**Background**

A maker of inspection equipment supplies toolrooms and job shops that check large machined castings. They need a coordinate measuring machine: a touch probe moved under computer control along three straight axes over a reference table. About 60 machines a year are planned. Cost matters as for a middle-priced product: accuracy comes first, but parts should be shared and bought where possible.

**Goals**

- Measuring travel of 800 x 1200 x 600 mm (across, along, up).
- Workpieces up to 1200 kg, and up to 900 mm wide with free passage.
- 350 mm/s on each axis, reached from rest within 0.6 s.
- Position read to 1 µm or finer.
- Length error within 4 µm + 5 µm per metre, tested to ISO 10360-2.

**Constraints**

- Floor space 1.7 x 2.8 m, ceiling 3.0 m, machine mass at most 2.5 t.
- Inspection room at 20 ± 2 °C, with some shop dust.
- Dried shop air at 6 to 10 bar, up to 120 L/min.
- A separate controller supplies 48 V for the motors, 24 V and 12 V. The machine draws at most 340 W.
- It carries a bought two-axis indexing probe head, 62 mm across, fixed by three M3 screws on a 32 mm circle, with 0.15 kg of probe and extension.
- Customers' clamping kits use M8 screws.
- On a stop, or if power or air fails, the axes must halt and the vertical axis must not fall. No single failed contact may keep a motor driven.

## Design

**What the workpiece and the microns ask for**

The heavy thing here is the workpiece. A fixed table has to carry 1200 kg (11.8 kN) and hardly bend, while light members move the probe. At 350 mm/s in half a second, each axis accelerates at 0.7 m/s².

| Choice | Taken | Rejected, and why |
|---|---|---|
| What moves along | a bridge, about 194 kg with all it carries: 136 N | a moving table: the workpiece alone asks 1200 x 0.7 = 840 N |
| Beam support | a leg at each end | a cantilever: 540 N of carriage and ram, 950 mm out, bends the beam 0.10 mm, against 0.015 mm on two legs |
| Guides | air pads on granite | rolling guides: friction that reverses with direction, and rails to align to microns |
| Table support | three points | four points: an uneven floor would twist the table |
| Ram's weight | air cylinder inside the ram | motor alone: 157 N of weight exceeds its rated 127 N. A 720 mm cylinder on top of the ram would reach about 3.27 m |

The bending figures take granite at 50 GPa.

**Table and pedestal**

Table, beam and ram are all granite, so they grow alike with temperature. The table is 225 mm thick. A full load at mid-span bends it about 6 µm between supports; at 150 mm thick it would be 19 µm. At 300 mm it would weigh 560 kg more and break the mass limit. Twenty M8 inserts take the clamps.

The supports stand 560 mm either side of the middle, 22% in from the ends, where sag is least. With the full load near the table's middle, the single rear support puts 17 kN on the middle of a cross tube. A 127 x 76.2 x 4.76 tube sags 0.5 mm there; the frame's 76.2 mm square tube would sag 1.7 mm. Two bolts beside the rear support, 3 mm clear of the stone, catch the table if it tips.

**One rail guides the bridge**

The rail, 140 mm wide, is cut into the table's right edge, with a groove on one side and an undercut on the other. A cast foot rides on it. The slim left leg only rests on a pad, so the two sides can't fight each other. Fixed pads set five directions: two on top, two at the side and one under the slim leg. Sprung pads oppose the four on the rail.

The belt pulls just below the rail, but the bridge's mass lies about 0.95 m above the belt. At the 380 N peak, 380 x 0.95 / 0.5 = 720 N shifts between the top pads, which stand 500 mm apart. Weight alone gives each about 600 N, so one would lift. Two hold-down pads with 600 N springs prevent that. The worst top pad then takes an estimated 2100 N of the 2350 N that a 100 mm pad lifts.

**Carriage and ram**

The beam is 95 x 155 mm. Two sprung rear pads, with the carriage's overhanging weight, leave about 900 N on each of two front pad rows, 80 mm apart, which resist 900 x 0.08 = 72 N m of roll. The carriage's wings end 7 mm above the beam's underside, so they pass over the wide leg and the beam needn't be longer.

The ram runs in two rings 258 mm apart. Its 984 mm length keeps every pad on stone at both ends of travel. The cylinder's annulus of 412 mm² at 0.38 MPa gives 157 N.

**One belt drive for three axes**

Each axis has a 0.45 N m motor, a 6:1 belt stage and a 24-tooth pulley: 0.45 x 6 x 0.9 / 0.0191 = 127 N rated and 380 N at peak. At 1050 rpm it moves 350 mm/s. Without the reduction the peak would be 71 N, too little for the bridge.

| Axis | Needed | Available |
|---|---|---|
| Along | 155 N for 0.5 s, with rotating inertia | 127 N rated, 380 N peak |
| Across | 55 N | the same |
| Up | 25 N beside the cylinder | the same, and a brake of about 310 N |
| Head tilt | 0.15 kg x 9.81 x 0.092 m = 0.14 N m | 0.45 N m |

Scales on the granite and 0.5 µm read heads measure position, so belt stretch stays out of the reading. Hydraulic dampers catch the bridge (12 J over 50 mm is 240 N) and the carriage; elastomer buffers catch the ram.

**Materials and processes at 60 a year**

| Pieces | Material | Process |
|---|---|---|
| Table, beam, ram | granite | bought, lapped |
| Pedestal frame | mild steel S235 | sawn tube, welded |
| Legs | mild steel S235 | laser-cut sheet or tube, welded; end plates then ground |
| Foot, carriage | aluminium A356 | sand-cast, milled |
| Tower, rings, keel, drive plates | aluminium 6061-T6 | milled plate |
| Air pads | aluminium 6061-T6 | turned, hard anodised, lapped |
| Pad screws, ball seats, shafts | steel C45 | turned |
| Guide-box covers, trough, panels | steel DC01 | laser-cut, folded |
| Carriage covers | aluminium 5052-H32 | laser-cut, rolled, folded |

The foot would need a 51 kg block if milled from solid, for a part of about 14 kg. Casting asks for 1.5° of draft and 8 mm inner radii. The carriage covers are aluminium because two axes have to move them. Motors, pulleys, belts, dampers, scales, manifolds, energy chains, bellows and the probe head are bought.

**Cables, air and stopping**

Three keyed sockets and the air filters sit on the rear end of the guide box. Lines roll in a chain in the box's trough, climb inside the wide leg, roll in a second chain behind the beam, and hang in a loop beside the ram. Bellows keep dust off both long guides; the slim leg's lane on the table is open and has to be wiped.

Each motor lead has its own force-guided relay, so one welded contact can't keep a motor live, and a monitoring line then blocks the reset. Dropped relays lay a resistor across the motor to brake it. The ram's brake also closes if cylinder pressure is lost.

**Assembly and service**

1. Weld the pedestal and lower the table onto its supports.
2. Build the bridge complete with its carriage, and slide it onto the rail from the rear.
3. Bolt the tower to the carriage and lower the ram in.
4. Tension the belts, which were hung as each drive went in, fit the guide box's trough, shelf and rear end, lay the lines, and test the stop circuit.
5. Fit covers and head, then map the geometry.

The fixed pads that square the machine keep their screws within reach. Hatches open both legs.

**Check against the brief**

| Target | Verdict |
|---|---|
| 800 x 1200 x 600 mm | met; the stylus ball stops 3 mm above the table |
| 1200 kg workpiece | met for strength; set right over the rear support it makes 22 kN there, about 110 MPa in the cross tube, which yields at 235. Missed over a rear corner: there it would tip the table onto the bolt on that side, so behind the table's middle its centre must stay within 200 mm of the centre line, and no further back than the rear support. Level with that support, 200 mm aside is 179 mm outside the line between two supports: 1200 x 0.179 = 215 kg m, against 1666 x 0.219 = 365 kg m from the table on the left, its weaker side, of which the bridge takes about 5. The handbook gives this limit, and before release the buyer has to be asked if it will do: a fourth support would let the floor twist the table |
| 900 mm wide part | met: 1024 mm between slim leg and guide box |
| 350 mm/s within 0.6 s | met by calculation: 0.5 s |
| 1 µm reading | met: 0.5 µm |
| Length error | missed as drawn, by calculation: 4 + 5 x 1.2 = 10 µm is allowed over 1.2 m, but 2 °C stretches granite and the scale on it by 2 x 6 x 1.2 = 14 µm, and a full load brings up to 19 µm. Temperature sensors on scales and workpiece, for the controller to correct by, must be added, and a correction for the load worked out; then to be tested |
| 1.7 x 2.8 m, 3.0 m ceiling | met: 1.54 x 2.48 m, 2.66 m high |
| 2.5 t | met by estimate, about 2.1 t; to be weighed |
| 120 L/min | not shown yet: 27 pads x 2.5 + 41 for the rising ram = 109, so a balance regulator must be picked that bleeds under 11; to be tested. At 6 bar, filters and tubes may lose 0.5 bar ahead of the pads' 5.5; their drop is to be worked out. A supply of only 80 L/min would fall short while the ram rises |
| 340 W | met by calculation: the 24 V and 12 V lines can carry 60 W, so the controller limits its 48 V supply to (340 - 60) / 48 = 5.8 A, and 5.8 x 48 + 60 = 338 W. Without that limit the motors' 302 W at rated load would bring 22 W too much, and their peak current more for moments. Starting all three axes together takes 235 / 127 x 2.1 = 3.9 A. The limit is to be tested before the first powered run |
| Probe head and payload | met: three M3 screws on a 32 mm circle; 0.14 of 0.45 N m |
| M8 clamping | met: twenty M8 inserts, less two for sphere and rack |
| Stop, and ram held | ram held: met by calculation, 310 N against 157 N; to be tested. Stop: missed until relays are picked that can break a motor's stall current; how far the long axes run on against their resistors must be worked out too |
| Middle price | not costed; to be priced before release |

Weak spots:

- The beam's 15 µm sag repeats and can be mapped. The table's 6 µm depends on the workpiece. It tilts the rail 3 x 6 / 1.12 = 16 µm/m at the supports, in opposite ways, so 600 mm up a length is 2 x 16 x 0.6 = 19 µm out. A correction for the load, perhaps with a thicker table, must be worked out, and the length test must include a loaded table.
- Drive and scale lie on the right, so any yaw of the bridge grows towards the left.
- The two long axes have no holding brake and can be pushed by hand after a stop.
- If an amplifier drives on at stall peak, a relay breaks 6.3 A at 48 V DC, which is hard on its contacts. Before release, relays rated to break that must be picked for all six, which may need a larger stop board.
- Until the machine is weighed, its rated mass is the full 2.5 t, so that no lift is planned too light: the granite alone is 1742 kg, and a rating of 1850 kg would leave 108 kg for all the rest.

The model still lacks relays picked to break 6.3 A at 48 V DC, temperature sensors, a balance regulator picked for its bleed, and a correction for the load.

design.py (build123d, millimetres) builds the pieces and their assembly, and ends with product, the parts list, where each made piece names the folder of its shop programs. Its other words: bodies: what moves as one, the first standing still; joins: how the copies of a body hold; joints: a tree, each at 0 in the pose drawn; couples: gears, screws, belts and cables; followers: pushed along until they touch; cables: drawn only; order: each copy with the way it comes from, and how far; show: about six seconds of the product at work; slings: cloth or cord fast to two bodies; carries: the load of its use; yearly: how many are made in a year; spec: the ratings, loads, sizes and flows of such a product; drives: what moves each axis; tools: tool points with their payload. Part 1 of 5:

FILE: design.py
"""Moving-bridge coordinate measuring machine, 800 x 1200 x 600, on air bearings."""
import math

from build123d import *


PX, PY, PZ = Vector(1, 0, 0), Vector(0, 1, 0), Vector(0, 0, 1)
NX, NY, NZ = -PX, -PY, -PZ
O = Vector(0, 0, 0)
CUT = Mode.SUBTRACT


def pm(size, centre=0):
    return centre - size, centre + size


def grid(*along):
    """All points from the given values of x, y and z."""
    xs, ys, zs = (v if isinstance(v, (tuple, list)) else (v,) for v in along)
    return [Vector(x, y, z) for x in xs for y in ys for z in zs]


def ring(radius, count, z, start=0):
    return [Vector(radius, 0, z).rotate(Axis.Z, start + 360 * k / count) for k in range(count)]


def moved(points, by):
    return [p + by for p in points]


def at(point, z_dir=PZ, x_dir=None):
    return (Plane(origin=Vector(point), z_dir=z_dir) if x_dir is None else Plane(origin=Vector(point), x_dir=x_dir, z_dir=z_dir)).location


# ---------------------------------------------------------------- sizes
PITCH = {2: 0.4, 3: 0.5, 4: 0.7, 5: 0.8, 6: 1, 8: 1.25, 10: 1.5, 20: 2.5}  # ISO 261
CLEAR = {3: 3.4, 4: 4.5, 5: 5.5, 6: 6.6, 8: 9, 10: 11}  # ISO 273, medium
COUNTERBORE = {3: 6.5, 4: 7.6, 5: 9.5, 6: 11, 8: 14, 10: 17}
SHEET, THICK_SHEET, BRACKET_SHEET, LEG_SHEET = 1.52, 1.9, 3.04, 3.42
DOWEL_D, DOWEL_L, DOWEL_PLAY = 6, 16, 0.03  # ISO 2338
CLINCH = {3: (4.2, 6.3, 1.5), 4: (5.4, 7.9, 2)}  # hole, body and height of a clinch nut
CUTTER_R, GRIND_STOCK, LAP_STOCK = 8, 0.1, 0.015

Y_RANGE, X_RANGE, Z_RANGE = (-925, 275), (-435, 365), (-515, 85)
B_RANGE, A_RANGE = (-180, 180), (0, 105)
OVERTRAVEL = 2  # to the dampers and buffers

# Table; its datum is the front edge of its top, in line with the middle inserts
TOP, TABLE_T, TABLE_L, TABLE_LEFT = 750, 225, 2000, -600
RAIL_X, RAIL_W, RAIL_H, GROOVE_W, GROOVE_D, NECK_X = 678, 140, 85, 78, 95, 685
TABLE_RIGHT = RAIL_X + RAIL_W / 2
TABLE = Vector(0, 0, TOP)
INSERT_D, INSERT_M, INSERT_L, INSERT_SINK, GLUE_LINE = 16, 8, 25, 0.5, 0.1
INSERT_KEYS, INSERT_KEY_W, INSERT_KEY_DEPTH = (9, 17), 3, 1  # grooves for the glue
INSERT_PITCH_X, INSERT_PITCH_Y, INSERT_FIRST = 200, 450, 245
INSERTS = grid([INSERT_PITCH_X * k for k in range(-2, 3)], [INSERT_FIRST + INSERT_PITCH_Y * k for k in range(4)], 0)
SPHERE_AT, RACK_AT = (TABLE + Vector(INSERT_PITCH_X * k, INSERT_FIRST + 2 * INSERT_PITCH_Y, 0) for k in (0, 2))
SPHERE_D, SPHERE_H, POST_BASE_D, POST_BASE_H, POST_D, POST_NECK_D, POST_STUD = 25, 154, 28, 12, 16, 8, 14
POST_RELIEF_D, POST_RELIEF, SPHERE_M, SPHERE_THREAD = 6, 2.5, 4, 9
WORK_AT, WORK_W, WORK_L, WORK_H, WORK_SOLE, WORK_ARM, WORK_ARM_H = Vector(15, 730, TOP), 180, 195, 187, 39, 190, 60

# Pedestal; its datum is on the floor under the table's middle
PEDESTAL = Vector((TABLE_LEFT + TABLE_RIGHT) / 2, TABLE_L / 2, 0)
PEDESTAL_W, PEDESTAL_L, PANEL_Z, PANEL_H, PANEL_RETURN = 1190, 1400, 15, 500, 50
TUBE, TUBE_WALL, TUBE_R, FRAME_Z, FRAME_H, VENT_D = 76.2, 4.76, 8, 64, 376, 22
FRAME_X, FRAME_Y = PEDESTAL_W / 2 - 2 * SHEET - TUBE / 2, PEDESTAL_L / 2 - SHEET - TUBE / 2
FRAME_LEVELS = (FRAME_Z + TUBE / 2, FRAME_Z + FRAME_H - TUBE / 2)
LONG_RAIL_L, CROSS_RAIL_L = 2 * FRAME_Y - TUBE, 2 * FRAME_X - TUBE
SUPPORT_Y = 560  # 22% in from the table's ends, for least sag
BEARER_H = 127  # the rear support puts 17 kN on its middle
JACK_PLATE, JACK_PLATE_T, JACK_M, JACK_L, JACK_HEAD = 57.15, 22.225, 20, 70, 12.5
CUP_D, CUP_H, CUP_RECESS_D, CUP_RECESS, RUBBER_T = 75, 18, 35.5, 6, 10
REAR_CUP_D, REAR_CUP_H = 126, 22  # its rubber bears 0.8 MPa, and 1.4 under a full table, and sinks by 0.3
TIP_GAP = 3  # over the two anti-tip bolts, set once the table has settled
PANEL_SCREW_Z = (120, 385)
PANEL_SCREW_Y = FRAME_Y

# Air bearings; a pad's face lies on z = 0
FILM, PAD_T, GAP, REACH = 0.01, 17, 19, 40  # a housing's wall lies between GAP and REACH from its guide
PAD_LIFT, PAD_LARGE, PAD_SLIM, PAD_MEDIUM, PAD_SMALL = 100, 80, 70, 60, 40  # at 0.55 MPa, and still on 0.004 of air, they lift 2350, 1830, 1300, 840 and 375 N
PAD_LAND, PAD_GROOVE_W = 8, 1.2
PAD_HOLLOW = {PAD_LIFT: 0.006, PAD_LARGE: 0.004, PAD_SLIM: 0.003, PAD_MEDIUM: 0, PAD_SMALL: 0}  # a large pad bends under its ball
PAD_GROOVE_D = {PAD_LIFT: 0.02, PAD_LARGE: 0.02, PAD_SLIM: 0.015, PAD_MEDIUM: 0.015, PAD_SMALL: 0.01}  # at the jet, as lapped; a sixth of the film's volume at most, against pneumatic hammer
JET_D, JET_L, JET_BORE, JET_SEAT_D, JET_SINK, JET_FEED_D = 2, 3, 0.25, 2.05, 0.1, 1.2  # one in the middle of each pad, 2.5 L/min
PORT_Z, PORT_M, PORT_THREAD, PORT_SHARE, PORT_FACE_D, PORT_FACE, PORT_FEED_D = 5.5, 5, 4.5, 0.3, 9, 1, 3
SEAT_D, SEAT_T, SEAT_POCKET_D, SEAT_FLOOR, SEAT_CONE, SEAT_BORE = 16, 3, 16.2, 8.5, 4.2, 4.4
KEEPER_D, KEEPER_BORE, KEEPER_T, KEEPER_Z, KEEPER_GROOVE_D, KEEPER_GROOVE_W = 18, 7, 1.5, 14.4, 18.2, 1.6
# Under a sprung pad's seat: DIN 2093 B16 at 220 N, A16 at 600 N or A16 at 900 N, with its thickness and its height as set
DISC_SPRINGS = {PAD_SMALL: ("Light disc spring", 0.6, 0.9), PAD_MEDIUM: ("Disc spring", 0.9, 1.1), PAD_LARGE: ("Heavy disc spring", 0.9, 1.02)}
BARB_L = 10
BALL_R, BALL_LAND, PAD_SCREW_NECK_D, PAD_SCREW_NECK = 4, 0.3, 6, 5.3
PAD_SCREW_M, PAD_SCREW_PITCH, PAD_SCREW_L, PAD_SCREW_KEY, PAD_SCREW_SOCKET, PAD_SCREW_BORE = 12, 1, 34, 4, 5, 8  # a plain key fits in the table's groove
BALL_Z = SEAT_FLOOR + SEAT_T - SEAT_CONE + BALL_R * math.sqrt(2)
MANIFOLD_PITCH, MANIFOLD_W, MANIFOLD_H, MANIFOLD_EAR, MANIFOLD_SLOT, MANIFOLD_PORT_Z, MANIFOLD_CROSS = 12, 18, 20, 9, 14, 14, (24, 8)
DRAFT, CAST_R = 1.5, 8

# Belt drive, the same on all three axes; z runs along the shaft from the face that it is bolted to
PULLEY_TEETH, BELT_PITCH, PULLEY_D, PULLEY_W, FLANGE_D, FLANGE_T = 24, 5, 37.05, 20, 44, 1.5
WHEEL_TEETH, WHEEL_D, PINION_TEETH, PINION_D = 90, 85.18, 15, 13.56
GAP_5M, GAP_3M = (3.12, 2.16, 0.43), (1.82, 1.28, 0.26)  # HTD tooth gaps, ISO 13050: width, depth and the radius of the mouth
BELT_Z, BELT_W, BELT_T, SHORT_BELT_T = 60, 15, 1.7, 1.1
STRAND = PULLEY_D / 2 + BELT_T
SPACER_H, SPACER_L, SPACER_W, SPACER_BOLTS, PACKING_T = 73, 44.45, 34.925, 25, 10
DRIVE_POST_X, IDLER_SPACER_X, MOTOR_X = 72.5, 48.5, 149.5
DRIVE_PLATE_T, DRIVE_PLATE_W, DRIVE_PLATE_NOSE, MOTOR_SEAT_T, MOTOR_STEP_X, MOTOR_SLIDE = 10, 64, 28, 5, 118, 1.5
PLATE_FACE = SPACER_H + DRIVE_PLATE_T
MOTOR_FACE = PLATE_FACE - MOTOR_SEAT_T
BEARING_BORE, BEARING_D, BEARING_W, INNER_RING_D, SHOULDER_D, COLLAR_D = 10, 26, 8, 15.1, 22, 14  # 6000, in the idlers
SHAFT_D, SHAFT_BEARING_D, SHAFT_RING_D, SHAFT_SHOULDER_D, SHAFT_COLLAR_D = 12, 28, 17.1, 25, 16  # 6001, one on each side of the pulley
HUB_NOSE, WHEEL_W, WHEEL_WEB, WHEEL_HUB_D, WHEEL_RIM_D = 3, 19, 7, 26, 72
BASE_H, BASE_W, BASE_X, BASE_BORE = BELT_Z - PULLEY_W / 2 - HUB_NOSE, 44.45, (-22, DRIVE_POST_X + SPACER_L / 2), 16
BEARING_Z, WHEEL_Z = (BASE_H - BEARING_W, PLATE_FACE - BEARING_W), PLATE_FACE + HUB_NOSE
DRIVE_BOLTS, DRIVE_DOWELS = grid(pm(SPACER_BOLTS / 2, DRIVE_POST_X), 0, PLATE_FACE), grid(DRIVE_POST_X, pm(13), SPACER_H)
RETAINER_D, RETAINER_SCREWS = 46, ring(18.5, 3, 0, 60)
JOURNAL_D, HUB_BORE, SHAFT_SEAT_D, AXLE_D, ROLLER_BORE = SHAFT_D + 0.01, SHAFT_D + 0.03, SHAFT_BEARING_D + 0.02, BEARING_BORE - 0.02, BEARING_D + 0.02
KEY_W, KEY_L, KEY_SEAT, KEY_DEPTH, KEY_Z = 4, 20, 2.5, 1.8, (58.5, 93.5)  # DIN 6885; 47 MPa on a hub at peak
SHAFT_STACK, SHAFT_SHORT, SHAFT_M, SHAFT_THREAD, END_CAP_T = (BEARING_Z[0], WHEEL_Z + WHEEL_W), 0.5, 4, 9, 3
MOTOR_SQUARE, MOTOR_PILOT, MOTOR_HOLES, MOTOR_SHAFT, MOTOR_L, BRAKE_L = 57, 38.1, 47.14, 6, 120, 35  # NEMA 23
MOTOR_SCREWS = grid(pm(MOTOR_HOLES / 2, MOTOR_X), pm(MOTOR_HOLES / 2), PLATE_FACE)
PINION_HUB_D, PINION_HUB_Z, PINION_SCREW_Z = 17, MOTOR_FACE + 2, MOTOR_FACE + 5.5
IDLER_PLATE_T, IDLER_PLATE_X, IDLER_PLATE_Y, IDLER_LUG, IDLER_LUG_X, IDLER_LUG_H, IDLER_SLIDE = 12, (-16, 74), (-34, 34), 10, 28, 18, 4
SPIGOT_D, SPIGOT_L, TENSION_Z = 11, 3, 63
GUARD_W, GUARD_R, GUARD_L, GUARD_T, GUARD_SCREWS = 29, 23.5, 36, 23, grid(pm(8), -27.5, SPACER_H)
BELT_BLOCK, BELT_BLOCK_T, JAW_T, JAW_TEETH, JAW_CHANNEL = 40, 20, 8, 7, BELT_W + 1
JAW_GROOVE_L, JAW_GROOVE_W, JAW_GROOVE_D = 19, 3.2, GAP_5M[1]
JAW_L = (JAW_TEETH + 1) * BELT_PITCH - JAW_GROOVE_W
JAW_SCREWS, BELT_BLOCK_SCREWS = grid(pm(13), pm(14), 0), grid(pm(6), 0, BELT_BLOCK_T / 2)
MM_A_TURN, REDUCTION = PULLEY_TEETH * BELT_PITCH, WHEEL_TEETH / PINION_TEETH

# End stops, scales and cable holders
# Dampers: thread, body, stroke, rod, and the cap's diameter and length. From full speed the bridge brings 12 J and the carriage 3.4, so each meets 240 N
DAMPERS, DAMPER_PITCH, DAMPER_NUTS = {"Y": (20, 100, 50, 6, 15, 10), "X": (14, 67, 15, 4, 12, 8)}, 1.5, {"Y": (26, 8), "X": (19, 6)}
DAMPER_REACH = {axis: OVERTRAVEL + stroke + cap for axis, (_, _, stroke, _, _, cap) in DAMPERS.items()}
DAMPER_Z, DAMPER_PLATE_T, DAMPER_PLATE_W, DAMPER_PLATE_Z, DAMPER_PLATE_SINK, DAMPER_PLATE_SCREWS = 31, 18, 80, (-75, 47), 9, grid(pm(25), 0, -25)
DAMPER_BLOCK_X, DAMPER_BLOCK_W, DAMPER_BLOCK_H, DAMPER_LUG, DAMPER_SOLE = (-62, -2), 28, 44, 12, 12
DAMPER_BLOCK_SCREWS = grid(pm(16, -38), 0, 0)
DOG_L, DOG_W, DOG_H, DOG_ANGLE, SWITCH_RIDE = 64, 7.938, 6.35, 30, 1.5
STOP_L, STOP_W, STOP_H, STOP_Z, STOP_SIDE, STOP_SINK, STOP_SCREWS = 26, 46, 38, 28, 13, 26, grid(pm(6.5), 0, 0)
BUFFER_D, BUFFER_L, BUFFER_M, BUFFER_STUD, BUFFER_STROKE = 21, 18, 5, 8, 9  # the ram brings 1 J at full speed
SWITCH_M, SWITCH_NOSE, SWITCH_TAIL, PLUNGER_D, PLUNGER_LEAD = 12, 8, 8, 6, 3
PLUNGER_STROKE, PLUNGER_TIP = PLUNGER_LEAD + BUFFER_STROKE, BUFFER_L + PLUNGER_LEAD
DOG_LEAD = (SWITCH_RIDE + PLUNGER_LEAD - OVERTRAVEL) / math.tan(math.radians(DOG_ANGLE)) - PLUNGER_D / 2 * math.tan(math.radians(DOG_ANGLE / 2))
GROMMET_HOLE, GROMMET_BORE, GROMMET_L, EDGING_T = 9, 6, 5.5, 1.5
STOP_SETBACK = OVERTRAVEL + BUFFER_L + STOP_L / 2
SCALE_W, SCALE_T, READER_L, READER_W, READER_Z, READER_SCREW = 8, 0.2, 36, 14, (1, 16), 9
HOLDER_L, HOLDER_W, HOLDER_T, HOLDER_SCREW, HOLDER_WINDOW = 72, 16, 6, 28, 45
FINGER_W, FINGER_H, FINGER_SLOT, FINGER_SPAN, FINGER_ROOT, FINGER_SCREWS = 14, 13, 8, 17, -38, grid(0, (-23, -33), 0)
CHAIN_H, CHAIN_WALL, CHAIN_SIDE, CHAIN_TAB, CHAIN_END_L, CHAIN_SCREWS, CHAIN_SPACER_D = 19.3, 2.35, 4, 20, 40, grid(0, pm(9), 0), 10
CHAINS = {"Y": (46, 38, 712), "X": (38, 48, 480)}  # width, radius of the loop, and both straight runs together
BOARD_T, BOARD_LIFT, BOARD_SPACER_D = 1.6, 6, 6
BOARD_SIZES = {"Scale board": (90, 70), "Stop board": (150, 110)}
BOARD_HOLES = {name: grid(pm(length / 2 - 5), pm(width / 2 - 5), 0) for name, (length, width) in BOARD_SIZES.items()}
SCALE_PLUGS = {"in": (-8, -22), "out": (-8, -6), "head": (-22, 20), "low": (6, 24), "high": (22, 24)}
STOP_PLUGS = {"motors": (-14, -42), "Y": (-48, 44), "X": (-14, 44), "Z": (20, 44), "logic": (68, -28), "button": (68, -6), "air": (68, 8)}

# Foot and wide leg; their datum is the middle of the rail's top under the foot
FOOT = Vector(RAIL_X, 1370, TOP)
# At the drive's peak a top pad takes 2100 N at most and a side pad 1450, and none lifts off
FOOT_L, FOOT_LEFT_D, FOOT_SINK, FOOT_PAD_Y, SIDE_PAD_Z, HOLD_PAD_X = 600, 80, 6, 250, -RAIL_H / 2, 38.5
FOOT_W, FOOT_RIGHT_D = RAIL_W + 2 * REACH, RAIL_H + GAP
BAR_X, BAR_W, BAR_T, BAR_GRIP, BAR_SCREW_X = (16, 114), 72, REACH - GAP, 12, FOOT_W / 2 - 9
BAR_SCREWS = grid(BAR_SCREW_X, pm(22), -FOOT_RIGHT_D)
CARRIER_T, CARRIER_SPINE, CARRIER_CHAIN_Y, CARRIER_BELT_Y = 28, 90, (-197, -173), (-24, 54)
CARRIER_Z, CARRIER_SCREWS = -FOOT_RIGHT_D - CARRIER_T, grid(BAR_SCREW_X, (-182, -40, 40), -FOOT_RIGHT_D)
FOOT_BOLTS, FOOT_DOWELS = grid(pm(70), pm(180), REACH), [Vector(100, 140, REACH), Vector(-100, -140, REACH)]
FOOT_SLOT_L, FOOT_DOWEL_DEPTH = 9, 9  # the leg's first dowel enters a hole, its second a slot that points at the hole
RISER_X, RISER_Y, RISER_W, RISER_L = 79, -72, 18, 56  # the cables' way up through the foot
Y_SCALE_X, Y_READER_Y, Y_BELT_X, Y_CHAIN_X = 60, 90, NECK_X - RAIL_X + PACKING_T + BELT_Z, 37.5
Y_READER, Y_MANIFOLD, Y_SWITCHES = at((Y_SCALE_X, Y_READER_Y, 0), PZ, PY), at((0, 0, REACH), PZ, PY), grid(-58, pm(110), 0)
Y_CHAIN_SEAT = at((Y_CHAIN_X, sum(CARRIER_CHAIN_Y) / 2, CARRIER_Z), PZ, PY)
Y_BELT_BLOCK = at((Y_BELT_X, 0, CARRIER_Z - BELT_BLOCK_T), PZ, PY)
LEG_W, LEG_FRONT, LEG_TOP, LEG_PLATE_T, TOE_Y, FLARE_Z, FLARE_ANGLE, FLARE_R, TOE_R = 236, -95, 865, 12.3, 205, 123, 25, 40, 5
LEG_REAR = 145
LEG_INSIDE = LEG_W - 2 * LEG_SHEET
LEG_WINDOW_W, LEG_WINDOW_L, MOTOR_WINDOW_W, MOTOR_WINDOW_Y = 184, 260, 76, (-38, 129)
HATCH_W, HATCH_H, HATCH_Z, HATCH_LAP = 160, 380, 580, 20
HATCH_SCREWS = grid(pm(HATCH_W / 2 + HATCH_LAP / 2), LEG_REAR, pm(HATCH_H / 2 - HATCH_LAP, HATCH_Z))
WEB_Y, WEB_H = 40, 340  # closes the leg's section ahead of the hatch
Y_BOARD = at((0, WEB_Y, HATCH_Z), PY, PX)

# Beam and slim leg; their datum is the middle of the beam's underside at x = 0
BEAM = Vector(0, 1332.5, TOP + LEG_TOP)
BEAM_W, BEAM_H = 95, 155
CAP_X, CAP_Y, CAP_H, CAP_DEPTH = (-675, 800), (-87.5, 192.5), 196, 30
BEAM_X = (CAP_X[0] + SHEET, CAP_X[1] - SHEET)
CAP_SCREW_Y, CAP_SCREW_Z = 27.5, 60
PLEAT, CLOTH, BELLOWS_FRAME = 24, 1.2, 3
GLIDE_W, GLIDE_H, GLIDE_Y = 19.05, 11.112, -48
GLIDE_BED_W, GLIDE_BED_T = 7, 1.5  # a rebate along the beam's upper front edge, for the glue under the glide strip
X_BELLOWS_Y, X_BELLOWS_Z, X_PLEATS = (-82.5, 187.5), (2, BEAM_H + GLIDE_H + PLEAT), (18, 20)
SLIM_X, SLIM_W, SLIM_L, SLIM_LIFT, SLIM_TOP_REAR = -560, 82.55, 139.7, 7, 166
SLIM_H = LEG_TOP - SLIM_LIFT - LEG_PLATE_T
SHOE_PLAY, SHOE_SCREW_Y, SHOE_TUBE_Y, SLIM_TUBE_Z = 0.5, (-40, 0, 40), 57, -60
WINDOW_W, WINDOW_H, WINDOW_Z, WINDOW_LAP = 80, 56, 71, (16, 5)  # for key and spanner on the slim leg's pad screw
SLIM_BOLTS, WIDE_BOLTS, BEAM_SINK = grid(-578, pm(CAP_SCREW_Y), 0), grid((600, 765), pm(CAP_SCREW_Y), 0), 18
BEAM_SINK_D = 22
TRAY_Y, TRAY_Z, TRAY_LEFT, TRAY_FRONT_TOP, TRAY_TAB = (112.5, 174), -37, -600, -13, 30
TRAY_RIGHT = RAIL_X - LEG_W / 2
TRAY_HANGERS, TRAY_SPACER_D = grid(pm(20, SLIM_X), 143, -LEG_PLATE_T), 12
TRAY_TAB_SCREWS = grid(TRAY_RIGHT, (TRAY_Y[0] - 23,), pm(5, -23))
CABLE_WAY = ((TRAY_Y[0] + 0.5, TRAY_Y[1] - 2.5), (TRAY_Z - 0.5, TRAY_Z + 18.5), 7)  # from the tray into the wide leg
X_SHAFT_Z, X_DRIVE_X, X_IDLER_X, X_STOP_Z, X_SCALE_Y = 112, 710, -612.5, 20, 38
X_DRIVE, X_IDLER = (at((x, BEAM_W / 2, X_SHAFT_Z), PY, NZ) for x in (X_DRIVE_X, X_IDLER_X))
X_CHAIN_Y, TRAY_TUBE_HOLE = 140, Vector(SLIM_X, 128, TRAY_Z)

# Carriage; its datum is the middle of the beam's top under it
CARRIAGE = Vector(45, BEAM.Y, BEAM.Z + BEAM_H)
CARRIAGE_L, WING_D, WAIST, X_PAD_X = 357, 148, 95, 130
X_PAD_LOW, X_PAD_HIGH, X_PAD_REAR = -123, -43, -56  # the rear springs press 900 N on each front row, which holds 70 N m of roll either way
CARRIAGE_W, CARRIAGE_D = BEAM_W + 2 * REACH, BEAM_H + GAP
KEEL_L, KEEL_T = 200 - 2 * SHEET, REACH - GAP
KEEL_SCREWS = grid(pm(70), pm(CARRIAGE_W / 2 - 8), -CARRIAGE_D)
TOWER_BOLTS, TOWER_DOWELS = grid(pm(50), -CARRIAGE_W / 2, (-150, 25)), grid(pm(45), -CARRIAGE_W / 2, -85)
X_READER, X_MANIFOLD = at((70, X_SCALE_Y, 0), PZ, PX), at((0, CARRIAGE_W / 2, -130), PY, PX)
X_BELT_BLOCK = at((0, BEAM_W / 2 + BELT_Z, X_SHAFT_Z - BEAM_H + STRAND), PZ, PX)
X_READER_HOLE, READER_HOLE_D, X_SWITCHES = Vector(15, X_SCALE_Y, REACH), 11, grid(pm(X_PAD_X), BEAM_W / 2, -130)
X_CHAIN = at((CARRIAGE.X + sum(X_RANGE) / 2, X_CHAIN_Y, TRAY_Z + THICK_SHEET), PZ, PX)
X_CHAIN_TOP = X_CHAIN.position.Z + 2 * CHAINS["X"][1] + CHAIN_H - BEAM_H
LOOP_BRACKET, LOOP_BRACKET_W, LOOP_BRACKET_L, LOOP_BRACKET_H = Vector(0, CARRIAGE_W / 2, X_CHAIN_TOP + BRACKET_SHEET), 50, 72, 32
LOOP_BRACKET_SCREWS, X_CHAIN_SEAT = grid(pm(16), 0, -22), at((0, X_CHAIN_Y - LOOP_BRACKET.Y, -BRACKET_SHEET), NZ, PX)
SHOULDER_SCREWS = [(-30, 27), (30, 27), (-CARRIAGE_W / 2 + 11, -60)]  # y and z

# Tower, ram and their covers; their datum is on the ram's axis at the cover's lower edge
RAM_W, RAM_L, RAM_BORE, RAM_Z, RAM_H = 70, 90, 44, -84, 984
TOWER_T, TOWER_W, TOWER_EDGE, TOWER_STEP_Z, RIB_T, RIB_FACE, RIB_L = 16, 150, -2, 375, 12, -20, 150
TOWER_FRONT = RAM_L / 2 + REACH
TOWER_REAR = TOWER_FRONT + TOWER_T
TOWER = Vector(CARRIAGE.X, CARRIAGE.Y - CARRIAGE_W / 2 - TOWER_REAR, 1540)
ON_CARRIAGE = CARRIAGE - TOWER
COVER_W, COVER_H, COVER_NOSE, COVER_R, COVER_ANGLE, CORNER_R = 200, 1120, -108, 130, 42, 12.2
SHOULDER_Y, SHOULDER_Z, SHOULDER_EAVE, SHOULDER_RIDGE, SHOULDER_LIP = (86, 382), 82, 324, 360, 26
SHOULDER_X = CARRIAGE_L / 2 + SHEET
SHOULDER_NOTCH = (ON_CARRIAGE.Y - 60, ON_CARRIAGE.Y + 163, 243)
BELLY_Y, BELLY_Z = (TOWER_REAR + 1, 288), (18, 72)
FLOOR_T, HEAD_T, HEAD_SKIN, RAM_PLAY = 12, 14, 4, 3
HEAD_Z = COVER_H - HEAD_T
RING_H, RING_R, RING_Z, Z_PAD_PAIR, NUT_HOLE_D = 42, 20, (33, 291), 22.5, 28
RING_BOLTS, RING_DOWELS = grid(pm(62), TOWER_FRONT, 0), grid(pm(35), TOWER_FRONT, 0)
FLOOR_SCREWS = grid(pm(64), pm(55), FLOOR_T)
RIB_SCREWS = grid(RIB_FACE - RIB_T / 2, TOWER_REAR, (420, 640, 860, 1080))
HEAD_SCREWS = grid((-62, -14), TOWER_FRONT + TOWER_T / 2, HEAD_Z) + grid(RIB_FACE - RIB_T / 2, (TOWER_REAR + 40, TOWER_REAR + 130), HEAD_Z)
HEAD_POCKETS = (((-84, -16), (-55, 70)), ((16, 84), (-55, 70)), ((-8, 84), (116, 366)), ((-84, -44), (116, 366)))
FRONT_SHELL_SCREWS, REAR_SHELL_SCREWS, LIP_SCREWS = (-15, 65), (115, 345), (115, 345)
BELLY_SCREWS = pm(50)
RIB_WINDOWS = ((775, 860), (890, 990))
Z_SHAFT_Y, Z_DRIVE_Z, Z_IDLER_Z, Z_SCALE_X, Z_STOP_X = 146, 325, 1060, 27, -24
Z_DRIVE, Z_IDLER = (at((RIB_FACE, Z_SHAFT_Y, z), PX, PY) for z in (Z_DRIVE_Z, Z_IDLER_Z))
Z_READER = at((Z_SCALE_X, RAM_L / 2, 232), PY, PZ)
Z_MANIFOLD = at((-55, TOWER_FRONT - MANIFOLD_W / 2, 136), NX, NZ)
Z_TOWER_FINGER = at((-75, TOWER_FRONT, 790), NY, PZ)
Z_BOARDS = [at((RIB_FACE - RIB_T, TOWER_REAR + RIB_L / 2, z), NX, PY) for z in (465, 555)]
REGULATOR, BALANCE_SWITCH = (at((RIB_FACE - RIB_T, TOWER_REAR + RIB_L / 2, z), NX, PY) for z in (690, 745))
REGULATOR_SCREWS, BALANCE_SWITCH_H = grid(pm(26), 0, 0), 45
RAM_TOP = RAM_Z + RAM_H
RAM_HEAD_T, RAM_HEAD_X, RAM_HEAD_REAR, RAM_ARM_X = 25, (-45, 35), 68, (4, 20)
RAM_SCREWS, RAM_HEAD_WAY, RAM_HEAD_WAY_D, CYLINDER_SEAT, CYLINDER_POCKET = grid(pm(25), pm(35), 0), Vector(0, 23.5, 0), 9, 15, (30, 31)
Z_BELT_BLOCK = at((RIB_FACE + BELT_Z, Z_SHAFT_Y - STRAND, RAM_TOP + RAM_HEAD_T / 2), NY, NZ)
Z_RAM_FINGER = at((RAM_HEAD_X[0], -25, RAM_HEAD_T / 2), NX, NZ)
CYLINDER_D, CYLINDER_BORE, CYLINDER_STROKE, CYLINDER_NOSE, ROD_D, ROD_OUT = 28, 25, 650, 22, 10, 50  # ISO 6432
CYLINDER_L, CYLINDER_HEAD, PISTON_T, JOINT_L, JOINT_THREAD = CYLINDER_STROKE + 70, 25, 12, 36, 12
CYLINDER_PORT, FITTING_M, FITTING_PITCH, FITTING_L = Vector(0, -CYLINDER_D / 2, -8), 9.73, 0.907, 18  # G1/8
MOUNT_T, MOUNT_CHAMFER, MOUNT_SCREWS, MOUNT_HOLE_D = 12, 4, ring(16, 3, 0, 90), 14

# Probe head; its datum is its mounting face
PROBE_HEAD = TOWER + Vector(0, 0, RAM_Z - MOUNT_T)
PH_D, PH_NECK_D, PH_H, PH_LAMP_Z, KNUCKLE_Z, KNUCKLE_D, KNUCKLE_W, ARM_W = 62, 48, 60, -33, -82, 42, 56, 20
PROBE_Z, PROBE_D, PROBE_L, STYLUS_L, STYLUS_STEM, STYLUS_BALL = -104, 13.2, 38, 32, 1.5, 4

# Guide box; its datum is on the rail's centre line, at the height of the table top, half way along the box
BOX = Vector(RAIL_X, 1185, TOP)
BOX_W, BOX_Z, BOX_R, OPENING, COVER_L, BOX_LIP = 340, (-224, 90), 14, 250, 1199, 12
END_T, END_NOSE, END_RIM, END_WALL = 25, 12, 22, 5
BOX_INSIDE, BOX_RAIL_L = BOX_W / 2 - SHEET, 2 * (COVER_L + END_NOSE - END_T)
BOX_RAIL_H, BOX_RAIL_W, BOX_RAIL_WALL, UPRIGHT, ACCESS_D = 50.8, 38.1, 4.76, 19.05, 9
UPRIGHT_X, UPRIGHT_Y = BOX_INSIDE - UPRIGHT / 2, (-773, -413, 413, 773)
BOX_RAIL_BOLT_Y = (*UPRIGHT_Y, 0)
BRACKET_T, BRACKET_FOOT_T, BRACKET_FOOT_H, BRACKET_FOOT_L = 9.53, 12.7, 44.45, 76
BRACKET_SCREWS = grid(NECK_X - RAIL_X, pm(25), -202)
COVER_SCREW_Y, COVER_END_Y, COVER_SCREW_Z, COVER_LOW_Z = (30, 600), COVER_L - 6.5, 25, -198
DECK_Y, DECK_W, DECK_FOOT, DECK_SCREW = 1095, 300, 28, (140, 18)
Y_PLEATS = (36, 42)
TROUGH_X, TROUGH_Z, TROUGH_WALL, TROUGH_NOTCH = (NECK_X - RAIL_X, 112), -250, 48, (40, 23)
TROUGH_L = BOX_RAIL_L / 2
TROUGH_SCREWS = grid(TROUGH_X[0], (-443, -143, 157), -212)  # from a trough's middle
PLUG_T, PLUG_SCREW_X = 12, (35, 85)
Y_CHAIN = at((Y_CHAIN_X, FOOT.Y - BOX.Y + Y_CHAIN_SEAT.position.Y + sum(Y_RANGE) / 2, TROUGH_Z + THICK_SHEET), PZ, PY)
CHAIN_SPACER_L = CARRIER_Z - Y_CHAIN.position.Z - 2 * CHAINS["Y"][1] - CHAIN_H
SHELF_Y, SHELF_FLANGE, SHELF_SCREW_X, SHELF_SCREW_Z = (TABLE_L - BOX.Y, BOX_RAIL_L / 2), 24, (-135, -55), -210
STOP_BOARD = at((-85, 1060, BOX_Z[0] + THICK_SHEET), PZ, PY)
SENSOR, SENSOR_SCREWS = at((-105, 920, BOX_Z[0] + THICK_SHEET), PZ, PY), grid(pm(24), 0, 0)
SOCKET_M, SOCKET_L, PANEL_PLAY, SOCKETS = 18, 24, 0.5, grid((-110, -65, -20), 0, -130)  # on the rear end
BUTTON_M, BUTTON = 22, Vector(-90, 0, 10)
FILTER, FILTER_SCREWS, AIR_HOLE = Vector(80, 0, -20), grid(pm(30), 0, 28), Vector(-35, 0, -20)
FINE_FILTER, FINE_FILTER_SCREWS = FILTER + NX * 60, grid(pm(10), 0, 28)
Y_SHAFT_Z, Y_DRIVE_Y, Y_IDLER_Y = CARRIER_Z - BELT_BLOCK_T - STRAND, 1885, 50
Y_DRIVE, Y_IDLER = at((NECK_X + PACKING_T, Y_DRIVE_Y, Y_SHAFT_Z), PX, PY), at((NECK_X + PACKING_T, Y_IDLER_Y, Y_SHAFT_Z), PX, PZ)

# The stops face the middle of their travel
Y_STOPS = [at((RAIL_X, FOOT.Y + end + s * (FOOT_L / 2 + DAMPER_REACH["Y"]), 0), PZ, PY * -s) for s, end in zip((-1, 1), Y_RANGE)]
DAMPER_PLATES = [at((RAIL_X, y, 0), PZ, PX * s) for s, y in zip((-1, 1), (0, TABLE_L))]
X_STOPS = [at((CARRIAGE.X + end + s * (CARRIAGE_L / 2 + DAMPER_REACH["X"]), BEAM_W / 2, X_STOP_Z), PY, PX * -s) for s, end in zip((-1, 1), X_RANGE)]
Z_STOPS = [at((Z_STOP_X, TOWER_FRONT, RAM_TOP + RAM_HEAD_T / 2 + end + s * (RAM_HEAD_T / 2 + STOP_SETBACK)), NY, PZ * -s) for s, end in zip((-1, 1), Z_RANGE)]

# Air pads: diameter, point on the guide, way out from it, way of the tube, sprung or fixed
# The machine is squared with screws that stay in reach: those on the foot's outer side, on its ends under the bellows, and on the carriage's top
Y_PADS = [(PAD_LIFT, Vector(0, s * FOOT_PAD_Y, 0), PZ, PY * -s, False) for s in (-1, 1)]
Y_PADS += [(PAD_LARGE, Vector(t * RAIL_W / 2, s * FOOT_PAD_Y, SIDE_PAD_Z), PX * t, PY * -s, t < 0) for t in (-1, 1) for s in (-1, 1)]
HOLD_PAD = Vector(HOLD_PAD_X, 0, -RAIL_H)
HOLD_PADS = [(PAD_MEDIUM, HOLD_PAD + PY * s * FOOT_PAD_Y, NZ, PY * -s, True) for s in (-1, 1)]
X_PADS = [(PAD_MEDIUM, Vector(s * X_PAD_X, 0, 0), PZ, PX * -s, False) for s in (-1, 1)]
X_PADS += [(d, Vector(s * X_PAD_X, t * BEAM_W / 2, z), PY * t, PX * -s, t > 0) for d, t, z in ((PAD_MEDIUM, -1, X_PAD_LOW), (PAD_LARGE, 1, X_PAD_REAR)) for s in (-1, 1)]
X_PADS += [(PAD_LARGE, Vector(0, -BEAM_W / 2, X_PAD_HIGH), NY, PX, False), (PAD_MEDIUM, Vector(0, 0, -BEAM_H), NZ, PY, True)]
RING_PADS = [(Vector(-RAM_W / 2, y, 0), NX, False) for y in pm(Z_PAD_PAIR)]
RING_PADS += [(Vector(RAM_W / 2, 0, 0), PX, True), (Vector(0, RAM_L / 2, 0), PY, False), (Vector(0, -RAM_L / 2, 0), NY, True)]


# ---------------------------------------------------------------- features
# Sharp edges and the mouths of holes get a lead-in of 0.3 on the machines, which is left out here
def outline(*corners):
    """A face in XY through corners (u, v); (u, v, r) rounds that corner."""
    points = [Vector(*c[:2]) for c in corners]
    edges, ends = [], []
    for k, (p, corner) in enumerate(zip(points, corners)):
        r = corner[2] if len(corner) > 2 else 0
        a, b = (points[k - 1] - p).normalized(), (points[(k + 1) % len(points)] - p).normalized()
        half = math.radians(a.get_angle(b)) / 2
        tangent = r / math.tan(half)
        ends.append((p + a * tangent, p + b * tangent))
        if r:
            edges.append(Edge.make_three_point_arc(ends[-1][0], p + (a + b).normalized() * (r / math.sin(half) - r), ends[-1][1]))
    edges += [Edge.make_line(a[1], b[0]) for a, b in zip(ends, ends[1:] + ends[:1]) if (a[1] - b[0]).length > 1e-6]
    return Face(Wire(edges))


def oblong(us, vs, r=0):
    return outline((us[0], vs[0], r), (us[1], vs[0], r), (us[1], vs[1], r), (us[0], vs[1], r))


def beside(t, path):
    """Both skins of a sheet that lies to the left of a path; a corner's third value is its inside radius."""
    points = [Vector(*c[:2]) for c in path]
    lefts = [PZ.cross((b - a).normalized()) for a, b in zip(points, points[1:])]
    near, far = [], []
    for k, (p, corner) in enumerate(zip(points, path)):
        a, b = lefts[max(k - 1, 0)], lefts[min(k, len(lefts) - 1)]
        q = p + (a + b) * (t / (1 + a.dot(b)))
        r = corner[2] if len(corner) > 2 else t
        radii = (0, 0) if k in (0, len(path) - 1) else (r + t, r) if a.cross(b).Z > 0 else (r, r + t)
        near.append((p.X, p.Y, radii[0]))
        far.append((q.X, q.Y, radii[1]))
    return near, far


def folded(t, *path):
    near, far = beside(t, path)
    return outline(*near, *far[::-1])


def prism(axis, sketch, span, mode=Mode.ADD):
    """Extrudes a sketch over a span of that axis; its u and v are the two other axes."""
    low, high = sorted(span)
    plane = {"x": Plane.YZ.offset(low), "y": Plane.XZ.offset(-high), "z": Plane.XY.offset(low)}[axis]
    extrude(plane * sketch, high - low, dir=plane.z_dir, mode=mode)


def turned(*profile, mode=Mode.ADD):
    """Revolves corners (radius, z) about z."""
    revolve(Plane.XZ * outline(*profile), Axis.Z, mode=mode)


def boss(points, way, d, length, mode=Mode.ADD):
    with Locations(*[at(p, way) for p in points]):
        Cylinder(d / 2, length, align=(Align.CENTER, Align.CENTER, Align.MIN), mode=mode)


def drill(points, way, d, depth):
    boss(points, way, d, depth, CUT)


def tap(points, way, m, depth):
    """A blind thread, drilled three pitches deeper."""
    drill(points, way, m, depth)
    drill(points, way, round(m - PITCH[m], 1), depth + 3 * PITCH[m])


def counterbore(points, way, m, depth, sink):
    drill(points, way, CLEAR[m], depth)
    drill(points, way, COUNTERBORE[m], sink)


def slot(frame, length, width, span):
    """A round-ended slot along the frame's x, over a span of its z."""
    plane = Plane(frame).offset(span[0])
    extrude(plane * oblong(pm(length / 2), pm(width / 2), width / 2), span[1] - span[0], dir=plane.z_dir, mode=CUT)


def hexagon(flats):
    return outline(*[(p.X, p.Y) for p in ring(flats / math.sqrt(3), 6, 0)])


def on(frame, points):
    return [(frame * Pos(p)).position for p in points]


def toward(frame, way=PZ):
    return (frame * Pos(way)).position - frame.position


def spacer_bolts(frame, x):
    return on(frame, grid(pm(SPACER_BOLTS / 2, x), 0, 0))


def manifold_screws(ports):
    return grid(pm(ports * MANIFOLD_PITCH / 2 + MANIFOLD_EAR), 0, 0)


def pad_threads(pads):
    for _, point, out, *_ in pads:
        drill([point + out * REACH], -out, PAD_SCREW_M, REACH - GAP + 1)


def manifold_seat(frame, ports):
    slot(frame, (ports - 1) * MANIFOLD_PITCH + MANIFOLD_SLOT, MANIFOLD_SLOT, (GAP - REACH - 1, 0))
    tap(on(frame, manifold_screws(ports)), toward(frame, NZ), 4, 10)


def holder_seat(frame):
    slot(frame, HOLDER_L + 0.6, HOLDER_W + 0.6, (REACH - HOLDER_T, REACH))
    slot(frame, HOLDER_WINDOW, HOLDER_W + 0.6, (GAP - 1, REACH))
    tap(on(frame, grid(pm(HOLDER_SCREW), 0, REACH - HOLDER_T)), toward(frame, NZ), 4, 9)


def saddle(width, left, right):
    """The section of a cast housing over a guide of that width; its walls reach so far down."""
    out, inside = width / 2 + REACH, width / 2 + GAP
    lean = math.tan(math.radians(DRAFT))
    return outline((-out, REACH), (-out, -left), (-inside - lean * (GAP + left), -left), (-inside, GAP, CAST_R),
                   (inside, GAP, CAST_R), (inside + lean * (GAP + right), -right), (out, -right), (out, REACH))


def pleats(section, length, count):
    """Folds along x between two end frames; section(a, b) is the cloth between a and b in from the crests."""
    half = (length - 2 * BELLOWS_FRAME) / (2 * count)
    folds = [Plane.YZ.offset(BELLOWS_FRAME + k * half) * (section(0, CLOTH) if k % 2 else section(PLEAT - CLOTH, PLEAT)) for k in range(2 * count + 1)]
    add(Solid.make_loft([f.outer_wire() for f in folds], ruled=True))
    for span in ((0, BELLOWS_FRAME), (length - BELLOWS_FRAME, length)):
        prism("x", section(0, PLEAT), span)


# ---------------------------------------------------------------- granite
# Each row: points, way in, thread, depth
TABLE_BUSHES = [
    (moved(spacer_bolts(Y_DRIVE, DRIVE_POST_X) + spacer_bolts(Y_IDLER, IDLER_SPACER_X), NX * PACKING_T) + moved(BRACKET_SCREWS, BOX - TABLE), NX, 8, 22),
    *[(on(plate, DAMPER_PLATE_SCREWS), toward(plate, NY), 8, 22) for plate in DAMPER_PLATES],
    (grid(BOX.X - UPRIGHT_X, [BOX.Y + y for y in BOX_RAIL_BOLT_Y], 0), NZ, 5, 16),
    ([p + BOX - TABLE + PY * y for y in pm(TROUGH_L / 2) for p in TROUGH_SCREWS], NX, 5, 16),
    (grid([BOX.X + x for x in SHELF_SCREW_X], TABLE_L, SHELF_SCREW_Z), NY, 5, 16)]
BEAM_BUSHES = [
    (spacer_bolts(X_DRIVE, DRIVE_POST_X) + spacer_bolts(X_IDLER, IDLER_SPACER_X), NY, 8, 22),
    ([p for stop in X_STOPS for p in on(stop, DAMPER_BLOCK_SCREWS)], NY, 6, 16),
    *[(grid(x, pm(CAP_SCREW_Y), CAP_SCREW_Z), way, 10, 20) for x, way in zip(BEAM_X, (PX, NX))]]
RAM_BUSHES = [(RAM_SCREWS, PZ, 5, 16), (moved(RAM_SCREWS, PZ * RAM_H), NZ, 6, 16)]


def make_table():
    left, right = RAIL_X - RAIL_W / 2, TABLE_RIGHT
    with BuildPart() as table:
        prism("y", outline((TABLE_LEFT, 0), (TABLE_LEFT, -TABLE_T), (NECK_X, -TABLE_T), (NECK_X, -RAIL_H), (right, -RAIL_H), (right, 0),
                           (left, 0), (left, -GROOVE_D), (left - GROOVE_W, -GROOVE_D), (left - GROOVE_W, 0)), (0, TABLE_L))
        chamfer(table.edges().group_by(Axis.X)[0], 3)
        chamfer(table.edges().group_by(Axis.Y)[-1].filter_by_position(Axis.X, left, right).filter_by_position(Axis.Z, -RAIL_H, 0), 2)  # leads the pads onto the rail
        drill(INSERTS, NZ, INSERT_D + 2 * GLUE_LINE, INSERT_L + INSERT_SINK)
        for row in TABLE_BUSHES:
            drill(*row)
    return table.part


def make_beam():
    with BuildPart() as beam:
        prism("x", oblong(pm(BEAM_W / 2), (0, BEAM_H)), BEAM_X)
        chamfer(beam.edges(), 2)
        prism("x", oblong((-BEAM_W / 2, GLIDE_BED_W - BEAM_W / 2), (BEAM_H - GLIDE_BED_T, BEAM_H)), BEAM_X, CUT)
        drill(SLIM_BOLTS + WIDE_BOLTS, PZ, CLEAR[10], BEAM_H)
        drill(moved(SLIM_BOLTS + WIDE_BOLTS, PZ * BEAM_H), NZ, BEAM_SINK_D, BEAM_SINK)
        for row in BEAM_BUSHES:
            drill(*row)
    return beam.part


def make_ram():
    with BuildPart() as ram:
        prism("z", oblong(pm(RAM_W / 2), pm(RAM_L / 2)), (0, RAM_H))
        chamfer(ram.edges(), 1.5)
        drill([O], PZ, RAM_BORE, RAM_H)
        for row in RAM_BUSHES:
            drill(*row)
    return ram.part


def make_table_insert():
    r, bore = INSERT_D / 2, INSERT_M / 2
    with BuildPart() as insert:
        turned((bore, 0), (r - 0.5, 0), (r, -0.5), (r, -INSERT_L + 1), (r - 1, -INSERT_L), (bore, -INSERT_L))
        for depth in INSERT_KEYS:
            turned((r - INSERT_KEY_DEPTH, -depth), (r, -depth), (r, -depth - INSERT_KEY_W), (r - INSERT_KEY_DEPTH, -depth - INSERT_KEY_W), mode=CUT)
    return insert.part


# ---------------------------------------------------------------- pedestal
def box_tube(width, depth, length):
    prism("z", oblong(pm(width / 2), pm(depth / 2), TUBE_R), pm(length / 2))
    prism("z", oblong(pm(width / 2 - TUBE_WALL), pm(depth / 2 - TUBE_WALL), TUBE_R - TUBE_WALL), pm(length / 2), CUT)


POST_SCREWS = grid(TUBE / 2, 0, [z - FRAME_Z - FRAME_H / 2 for z in PANEL_SCREW_Z])
LONG_RAIL_VENTS = grid(TUBE / 2, 0, pm(SUPPORT_Y))


def make_post():
    with BuildPart() as post:
        box_tube(TUBE, TUBE, FRAME_H)
        drill(POST_SCREWS, NX, 4, TUBE_WALL)
    return post.part


def make_long_rail():
    with BuildPart() as rail:
        box_tube(TUBE, TUBE, LONG_RAIL_L)
        drill(LONG_RAIL_VENTS, NX, VENT_D, TUBE_WALL)
    return rail.part


def make_cross_rail():
    with BuildPart() as rail:
        box_tube(TUBE, TUBE, CROSS_RAIL_L)
        drill([PX * TUBE / 2], NX, VENT_D, TUBE_WALL)
    return rail.part

def make_bearer():
    with BuildPart() as bearer:
        box_tube(BEARER_H, TUBE, CROSS_RAIL_L)
        drill([PX * BEARER_H / 2], NX, VENT_D, TUBE_WALL)
    return bearer.part


def make_jack_plate():
    with BuildPart() as plate:
        prism("z", oblong(pm(JACK_PLATE / 2), pm(JACK_PLATE / 2)), (0, JACK_PLATE_T))
        drill([O], PZ, JACK_M, JACK_PLATE_T)
    return plate.part


def support_cup(d, height):
    r, recess = d / 2, CUP_RECESS_D / 2
    with BuildPart() as cup:
        turned((0, 0), (r - 1, 0), (r, -1), (r, -height + 1), (r - 1, -height), (recess + 1, -height), (recess, -height + 1), (recess, CUP_RECESS - height), (0, CUP_RECESS - height))
    return cup.part


def make_support_cup():
    return support_cup(CUP_D, CUP_H)


def make_rear_cup():
    return support_cup(REAR_CUP_D, REAR_CUP_H)


def support_pad(cup_d):
    with BuildPart() as pad:
        boss([O], PZ, cup_d - 2, RUBBER_T)
    return pad.part


def make_support_pad():
    return support_pad(CUP_D)


def make_rear_pad():
    return support_pad(REAR_CUP_D)


def make_pedestal_end():
    half, y = PEDESTAL_W / 2, PEDESTAL_L / 2 - PANEL_SCREW_Y
    with BuildPart() as panel:
        prism("z", folded(SHEET, (-half, PANEL_RETURN), (-half, 0), (half, 0), (half, PANEL_RETURN)), (0, PANEL_H))
        drill(grid(-half, y, [z - PANEL_Z for z in PANEL_SCREW_Z]), PX, CLEAR[4], PEDESTAL_W)
    return panel.part


def make_pedestal_side():
    with BuildPart() as panel:
        prism("x", oblong(pm(PEDESTAL_L / 2 - 10), (0, PANEL_H), 3), (0, SHEET))
        drill(grid(0, pm(PANEL_SCREW_Y), [z - PANEL_Z for z in PANEL_SCREW_Z]), PX, CLEAR[4], SHEET)
    return panel.part


# ---------------------------------------------------------------- guide box
def box_section(inset):
    half, (low, high) = BOX_W / 2 - inset, BOX_Z
    return outline((-half, low + inset), (half, low + inset), (half, high - inset, BOX_R - inset), (-half, high - inset, BOX_R - inset))


def box_end(rear):
    """The outer face lies on y = 0 and looks toward -y; the covers lie in a rebate."""
    low, high = BOX_Z
    with BuildPart() as end:
        prism("y", box_section(0), (0, END_NOSE))
        prism("y", box_section(SHEET), (END_NOSE, END_T))
        prism("x", outline((-1, high + 1), (-1, high - END_NOSE), (0, high - END_NOSE), (0, high, END_NOSE), (END_NOSE, high), (END_NOSE, high + 1)), pm(BOX_W / 2), CUT)
        prism("y", oblong(pm(BOX_W / 2 - END_RIM), (low + END_RIM, high - END_RIM), CUTTER_R), (END_WALL, END_T), CUT)
        y = COVER_L + END_NOSE - COVER_END_Y
        tap(grid(BOX_INSIDE, y, (COVER_SCREW_Z, COVER_LOW_Z)), NX, 4, 10)
        tap(grid(-BOX_INSIDE, y, (COVER_SCREW_Z, COVER_LOW_Z) if rear else COVER_SCREW_Z), PX, 4, 10)
        if rear:
            turn = lambda points: [Vector(-p.X, p.Y, p.Z) for p in points]
            drill(turn(SOCKETS), PY, SOCKET_M + PANEL_PLAY, END_WALL)
            drill(turn([BUTTON]), PY, BUTTON_M + PANEL_PLAY, END_WALL)
            drill(turn(moved(FILTER_SCREWS, FILTER) + moved(FINE_FILTER_SCREWS, FINE_FILTER)), PY, 4, END_WALL)
            drill(turn([AIR_HOLE]), PY, GROMMET_HOLE, END_WALL)
            tap(turn(grid(SHELF_SCREW_X, END_T, SHELF_SCREW_Z)), NY, 5, 12)
    return end.part


def make_box_front():
    return box_end(False)


def make_box_rear():
    return box_end(True)


def box_cover(side, end):
    """side: 1 outside, -1 toward the table; end: -1 front, 1 rear."""
    low, high = BOX_Z
    skirt = side > 0 or end > 0
    path = [(side * BOX_W / 2, low if skirt else 0), (side * BOX_W / 2, high, BOX_R - SHEET), (side * OPENING / 2, high), (side * OPENING / 2, high - BOX_LIP)]
    face = side * BOX_W / 2
    with BuildPart() as cover:
        prism("y", folded(SHEET, *path[::side]), (0, end * COVER_L))
        prism("x", oblong(sorted((end * (BOX_RAIL_L / 2 - 1), end * COVER_L)), (high - BOX_LIP, high + 1)), pm(2 * SHEET + 0.5, side * OPENING / 2), CUT)
        if side < 0 < end:
            prism("x", oblong((0, SHELF_Y[0] + 1), (low, 0)), (face, face + SHEET), CUT)
        screws = grid(face, [end * y for y in (*COVER_SCREW_Y, COVER_END_Y)], COVER_SCREW_Z)
        screws += grid(face, end * COVER_END_Y, COVER_LOW_Z) if skirt else []
        screws += grid(face, [y for y in UPRIGHT_Y if y * end > 0], COVER_LOW_Z) if side > 0 else []
        drill(screws, PX * -side, CLEAR[4], SHEET)
    return cover.part


def make_outer_front_cover():
    return box_cover(1, -1)


def make_outer_rear_cover():
    return box_cover(1, 1)


def make_inner_front_cover():
    return box_cover(-1, -1)


def make_inner_rear_cover():
    return box_cover(-1, 1)


BOX_RAIL_BOLTS = grid(UPRIGHT / 2, BOX_RAIL_BOLT_Y, BOX_RAIL_H / 2)
BOX_RAIL_DECK = grid(BOX_INSIDE - DECK_SCREW[0], pm(DECK_Y + DECK_SCREW[1]), BOX_RAIL_H / 2)
BOX_RAIL_COVER = grid(0, [s * y for s in (-1, 1) for y in COVER_SCREW_Y], COVER_SCREW_Z - BOX_RAIL_H / 2)


def make_box_rail():  # carries the covers and the bellows
    with BuildPart() as rail:
        prism("y", oblong((0, BOX_RAIL_W), pm(BOX_RAIL_H / 2)), pm(BOX_RAIL_L / 2))
        prism("y", oblong((BOX_RAIL_WALL, BOX_RAIL_W), pm(BOX_RAIL_H / 2 - BOX_RAIL_WALL)), pm(BOX_RAIL_L / 2), CUT)
        drill(BOX_RAIL_BOLTS, NZ, CLEAR[5], BOX_RAIL_H)
        drill(BOX_RAIL_BOLTS, NZ, ACCESS_D, BOX_RAIL_WALL)
        drill(BOX_RAIL_DECK, NZ, 4, BOX_RAIL_WALL)
        drill(BOX_RAIL_COVER, PX, 4, BOX_RAIL_WALL)
    return rail.part


UPRIGHT_L = -BOX_Z[0] - THICK_SHEET


def make_upright():
    with BuildPart() as upright:
        prism("z", oblong(pm(UPRIGHT / 2), pm(UPRIGHT / 2)), (-UPRIGHT_L, 0))
        tap([O], NZ, 5, 12)
        tap([NZ * UPRIGHT_L], PZ, 5, 12)
        drill(grid(UPRIGHT / 2, 0, COVER_LOW_Z), NX, 4, UPRIGHT)
    return upright.part


def make_box_bracket():  # ties the middle of the outer wall to the granite, under the belt and over the cables
    root, belt, floor, wall = TROUGH_X[0] + BRACKET_FOOT_T, Y_SHAFT_Z - STRAND - 6, BOX_Z[0] + THICK_SHEET + 1, TROUGH_X[1] - 4
    low, high = pm(BRACKET_FOOT_H / 2 - 4, BRACKET_SCREWS[0].Z)
    with BuildPart() as bracket:
        prism("y", outline((root, high), (Y_BELT_X - 22, high, 10), (Y_BELT_X - 10, belt, 8), (Y_BELT_X + 15, belt, 8), (BAR_X[1] + 12, CARRIER_Z - 4, 30), (UPRIGHT_X - 14, 0),
                           (BOX_INSIDE, 0), (BOX_INSIDE, floor), (wall, floor, 2), (wall, TROUGH_Z + 4, 5), (root, low)), pm(BRACKET_T / 2))
        tap(grid(UPRIGHT_X, 0, 0), NZ, 5, 12)
    return bracket.part


def make_bracket_foot():
    with BuildPart() as foot:
        prism("y", oblong((TROUGH_X[0], TROUGH_X[0] + BRACKET_FOOT_T), pm(BRACKET_FOOT_H / 2, BRACKET_SCREWS[0].Z)), pm(BRACKET_FOOT_L / 2))
        drill(BRACKET_SCREWS, PX, CLEAR[8], BRACKET_FOOT_T)
    return foot.part


def make_deck():
    """Closes the opening beyond the bellows, whose end frame clings to its web at y = 0."""
    high = BOX_Z[1]
    with BuildPart() as deck:
        prism("x", folded(SHEET, (COVER_L - DECK_Y, high), (0, high), (0, BOX_RAIL_H), (DECK_FOOT, BOX_RAIL_H)), pm(DECK_W / 2))
        for s in (-1, 1):
            prism("y", oblong(sorted((s * (OPENING / 2 - 0.3), s * DECK_W / 2)), (high - BOX_LIP - 1, high)), (0, COVER_L - DECK_Y), CUT)
        drill(grid(pm(DECK_SCREW[0]), DECK_SCREW[1], BOX_RAIL_H), PZ, CLEAR[4], SHEET)
    return deck.part


TROUGH_UPRIGHTS = grid(UPRIGHT_X, pm((UPRIGHT_Y[3] - UPRIGHT_Y[2]) / 2), BOX_Z[0])


def make_trough():
    left, right = TROUGH_X
    with BuildPart() as trough:
        prism("y", folded(THICK_SHEET, (left, TROUGH_Z + TROUGH_WALL), (left, TROUGH_Z), (right, TROUGH_Z), (right, BOX_Z[0]), (BOX_INSIDE, BOX_Z[0])), pm(TROUGH_L / 2))
        drill(TROUGH_SCREWS, PX, CLEAR[5], THICK_SHEET)
        drill(TROUGH_UPRIGHTS, PZ, CLEAR[5], THICK_SHEET)
        drill(grid(PLUG_SCREW_X, pm(TROUGH_L / 2 - PLUG_T / 2), TROUGH_Z), PZ, CLEAR[4], THICK_SHEET)
        drill(on(Pos(0, TROUGH_L / 2, 0) * Y_CHAIN, CHAIN_SCREWS), NZ, CLINCH[4][0], THICK_SHEET)
        for end in pm(TROUGH_L / 2):  # room for the bracket's foot
            prism("x", oblong(pm(TROUGH_NOTCH[0], end), pm(TROUGH_NOTCH[1], TROUGH_Z + TROUGH_WALL)), (left, left + THICK_SHEET), CUT)
    return trough.part


def make_trough_plug():
    left, right, low = TROUGH_X[0] + THICK_SHEET + 0.2, TROUGH_X[1] - THICK_SHEET - 0.2, TROUGH_Z + THICK_SHEET
    with BuildPart() as plug:
        prism("y", outline((left, low, 2.5), (right, low, 2.5), (right, BOX_Z[0] + 2), (left, BOX_Z[0] + 2)), pm(PLUG_T / 2))
        tap(grid(PLUG_SCREW_X, 0, low), PZ, 4, 10)
    return plug.part
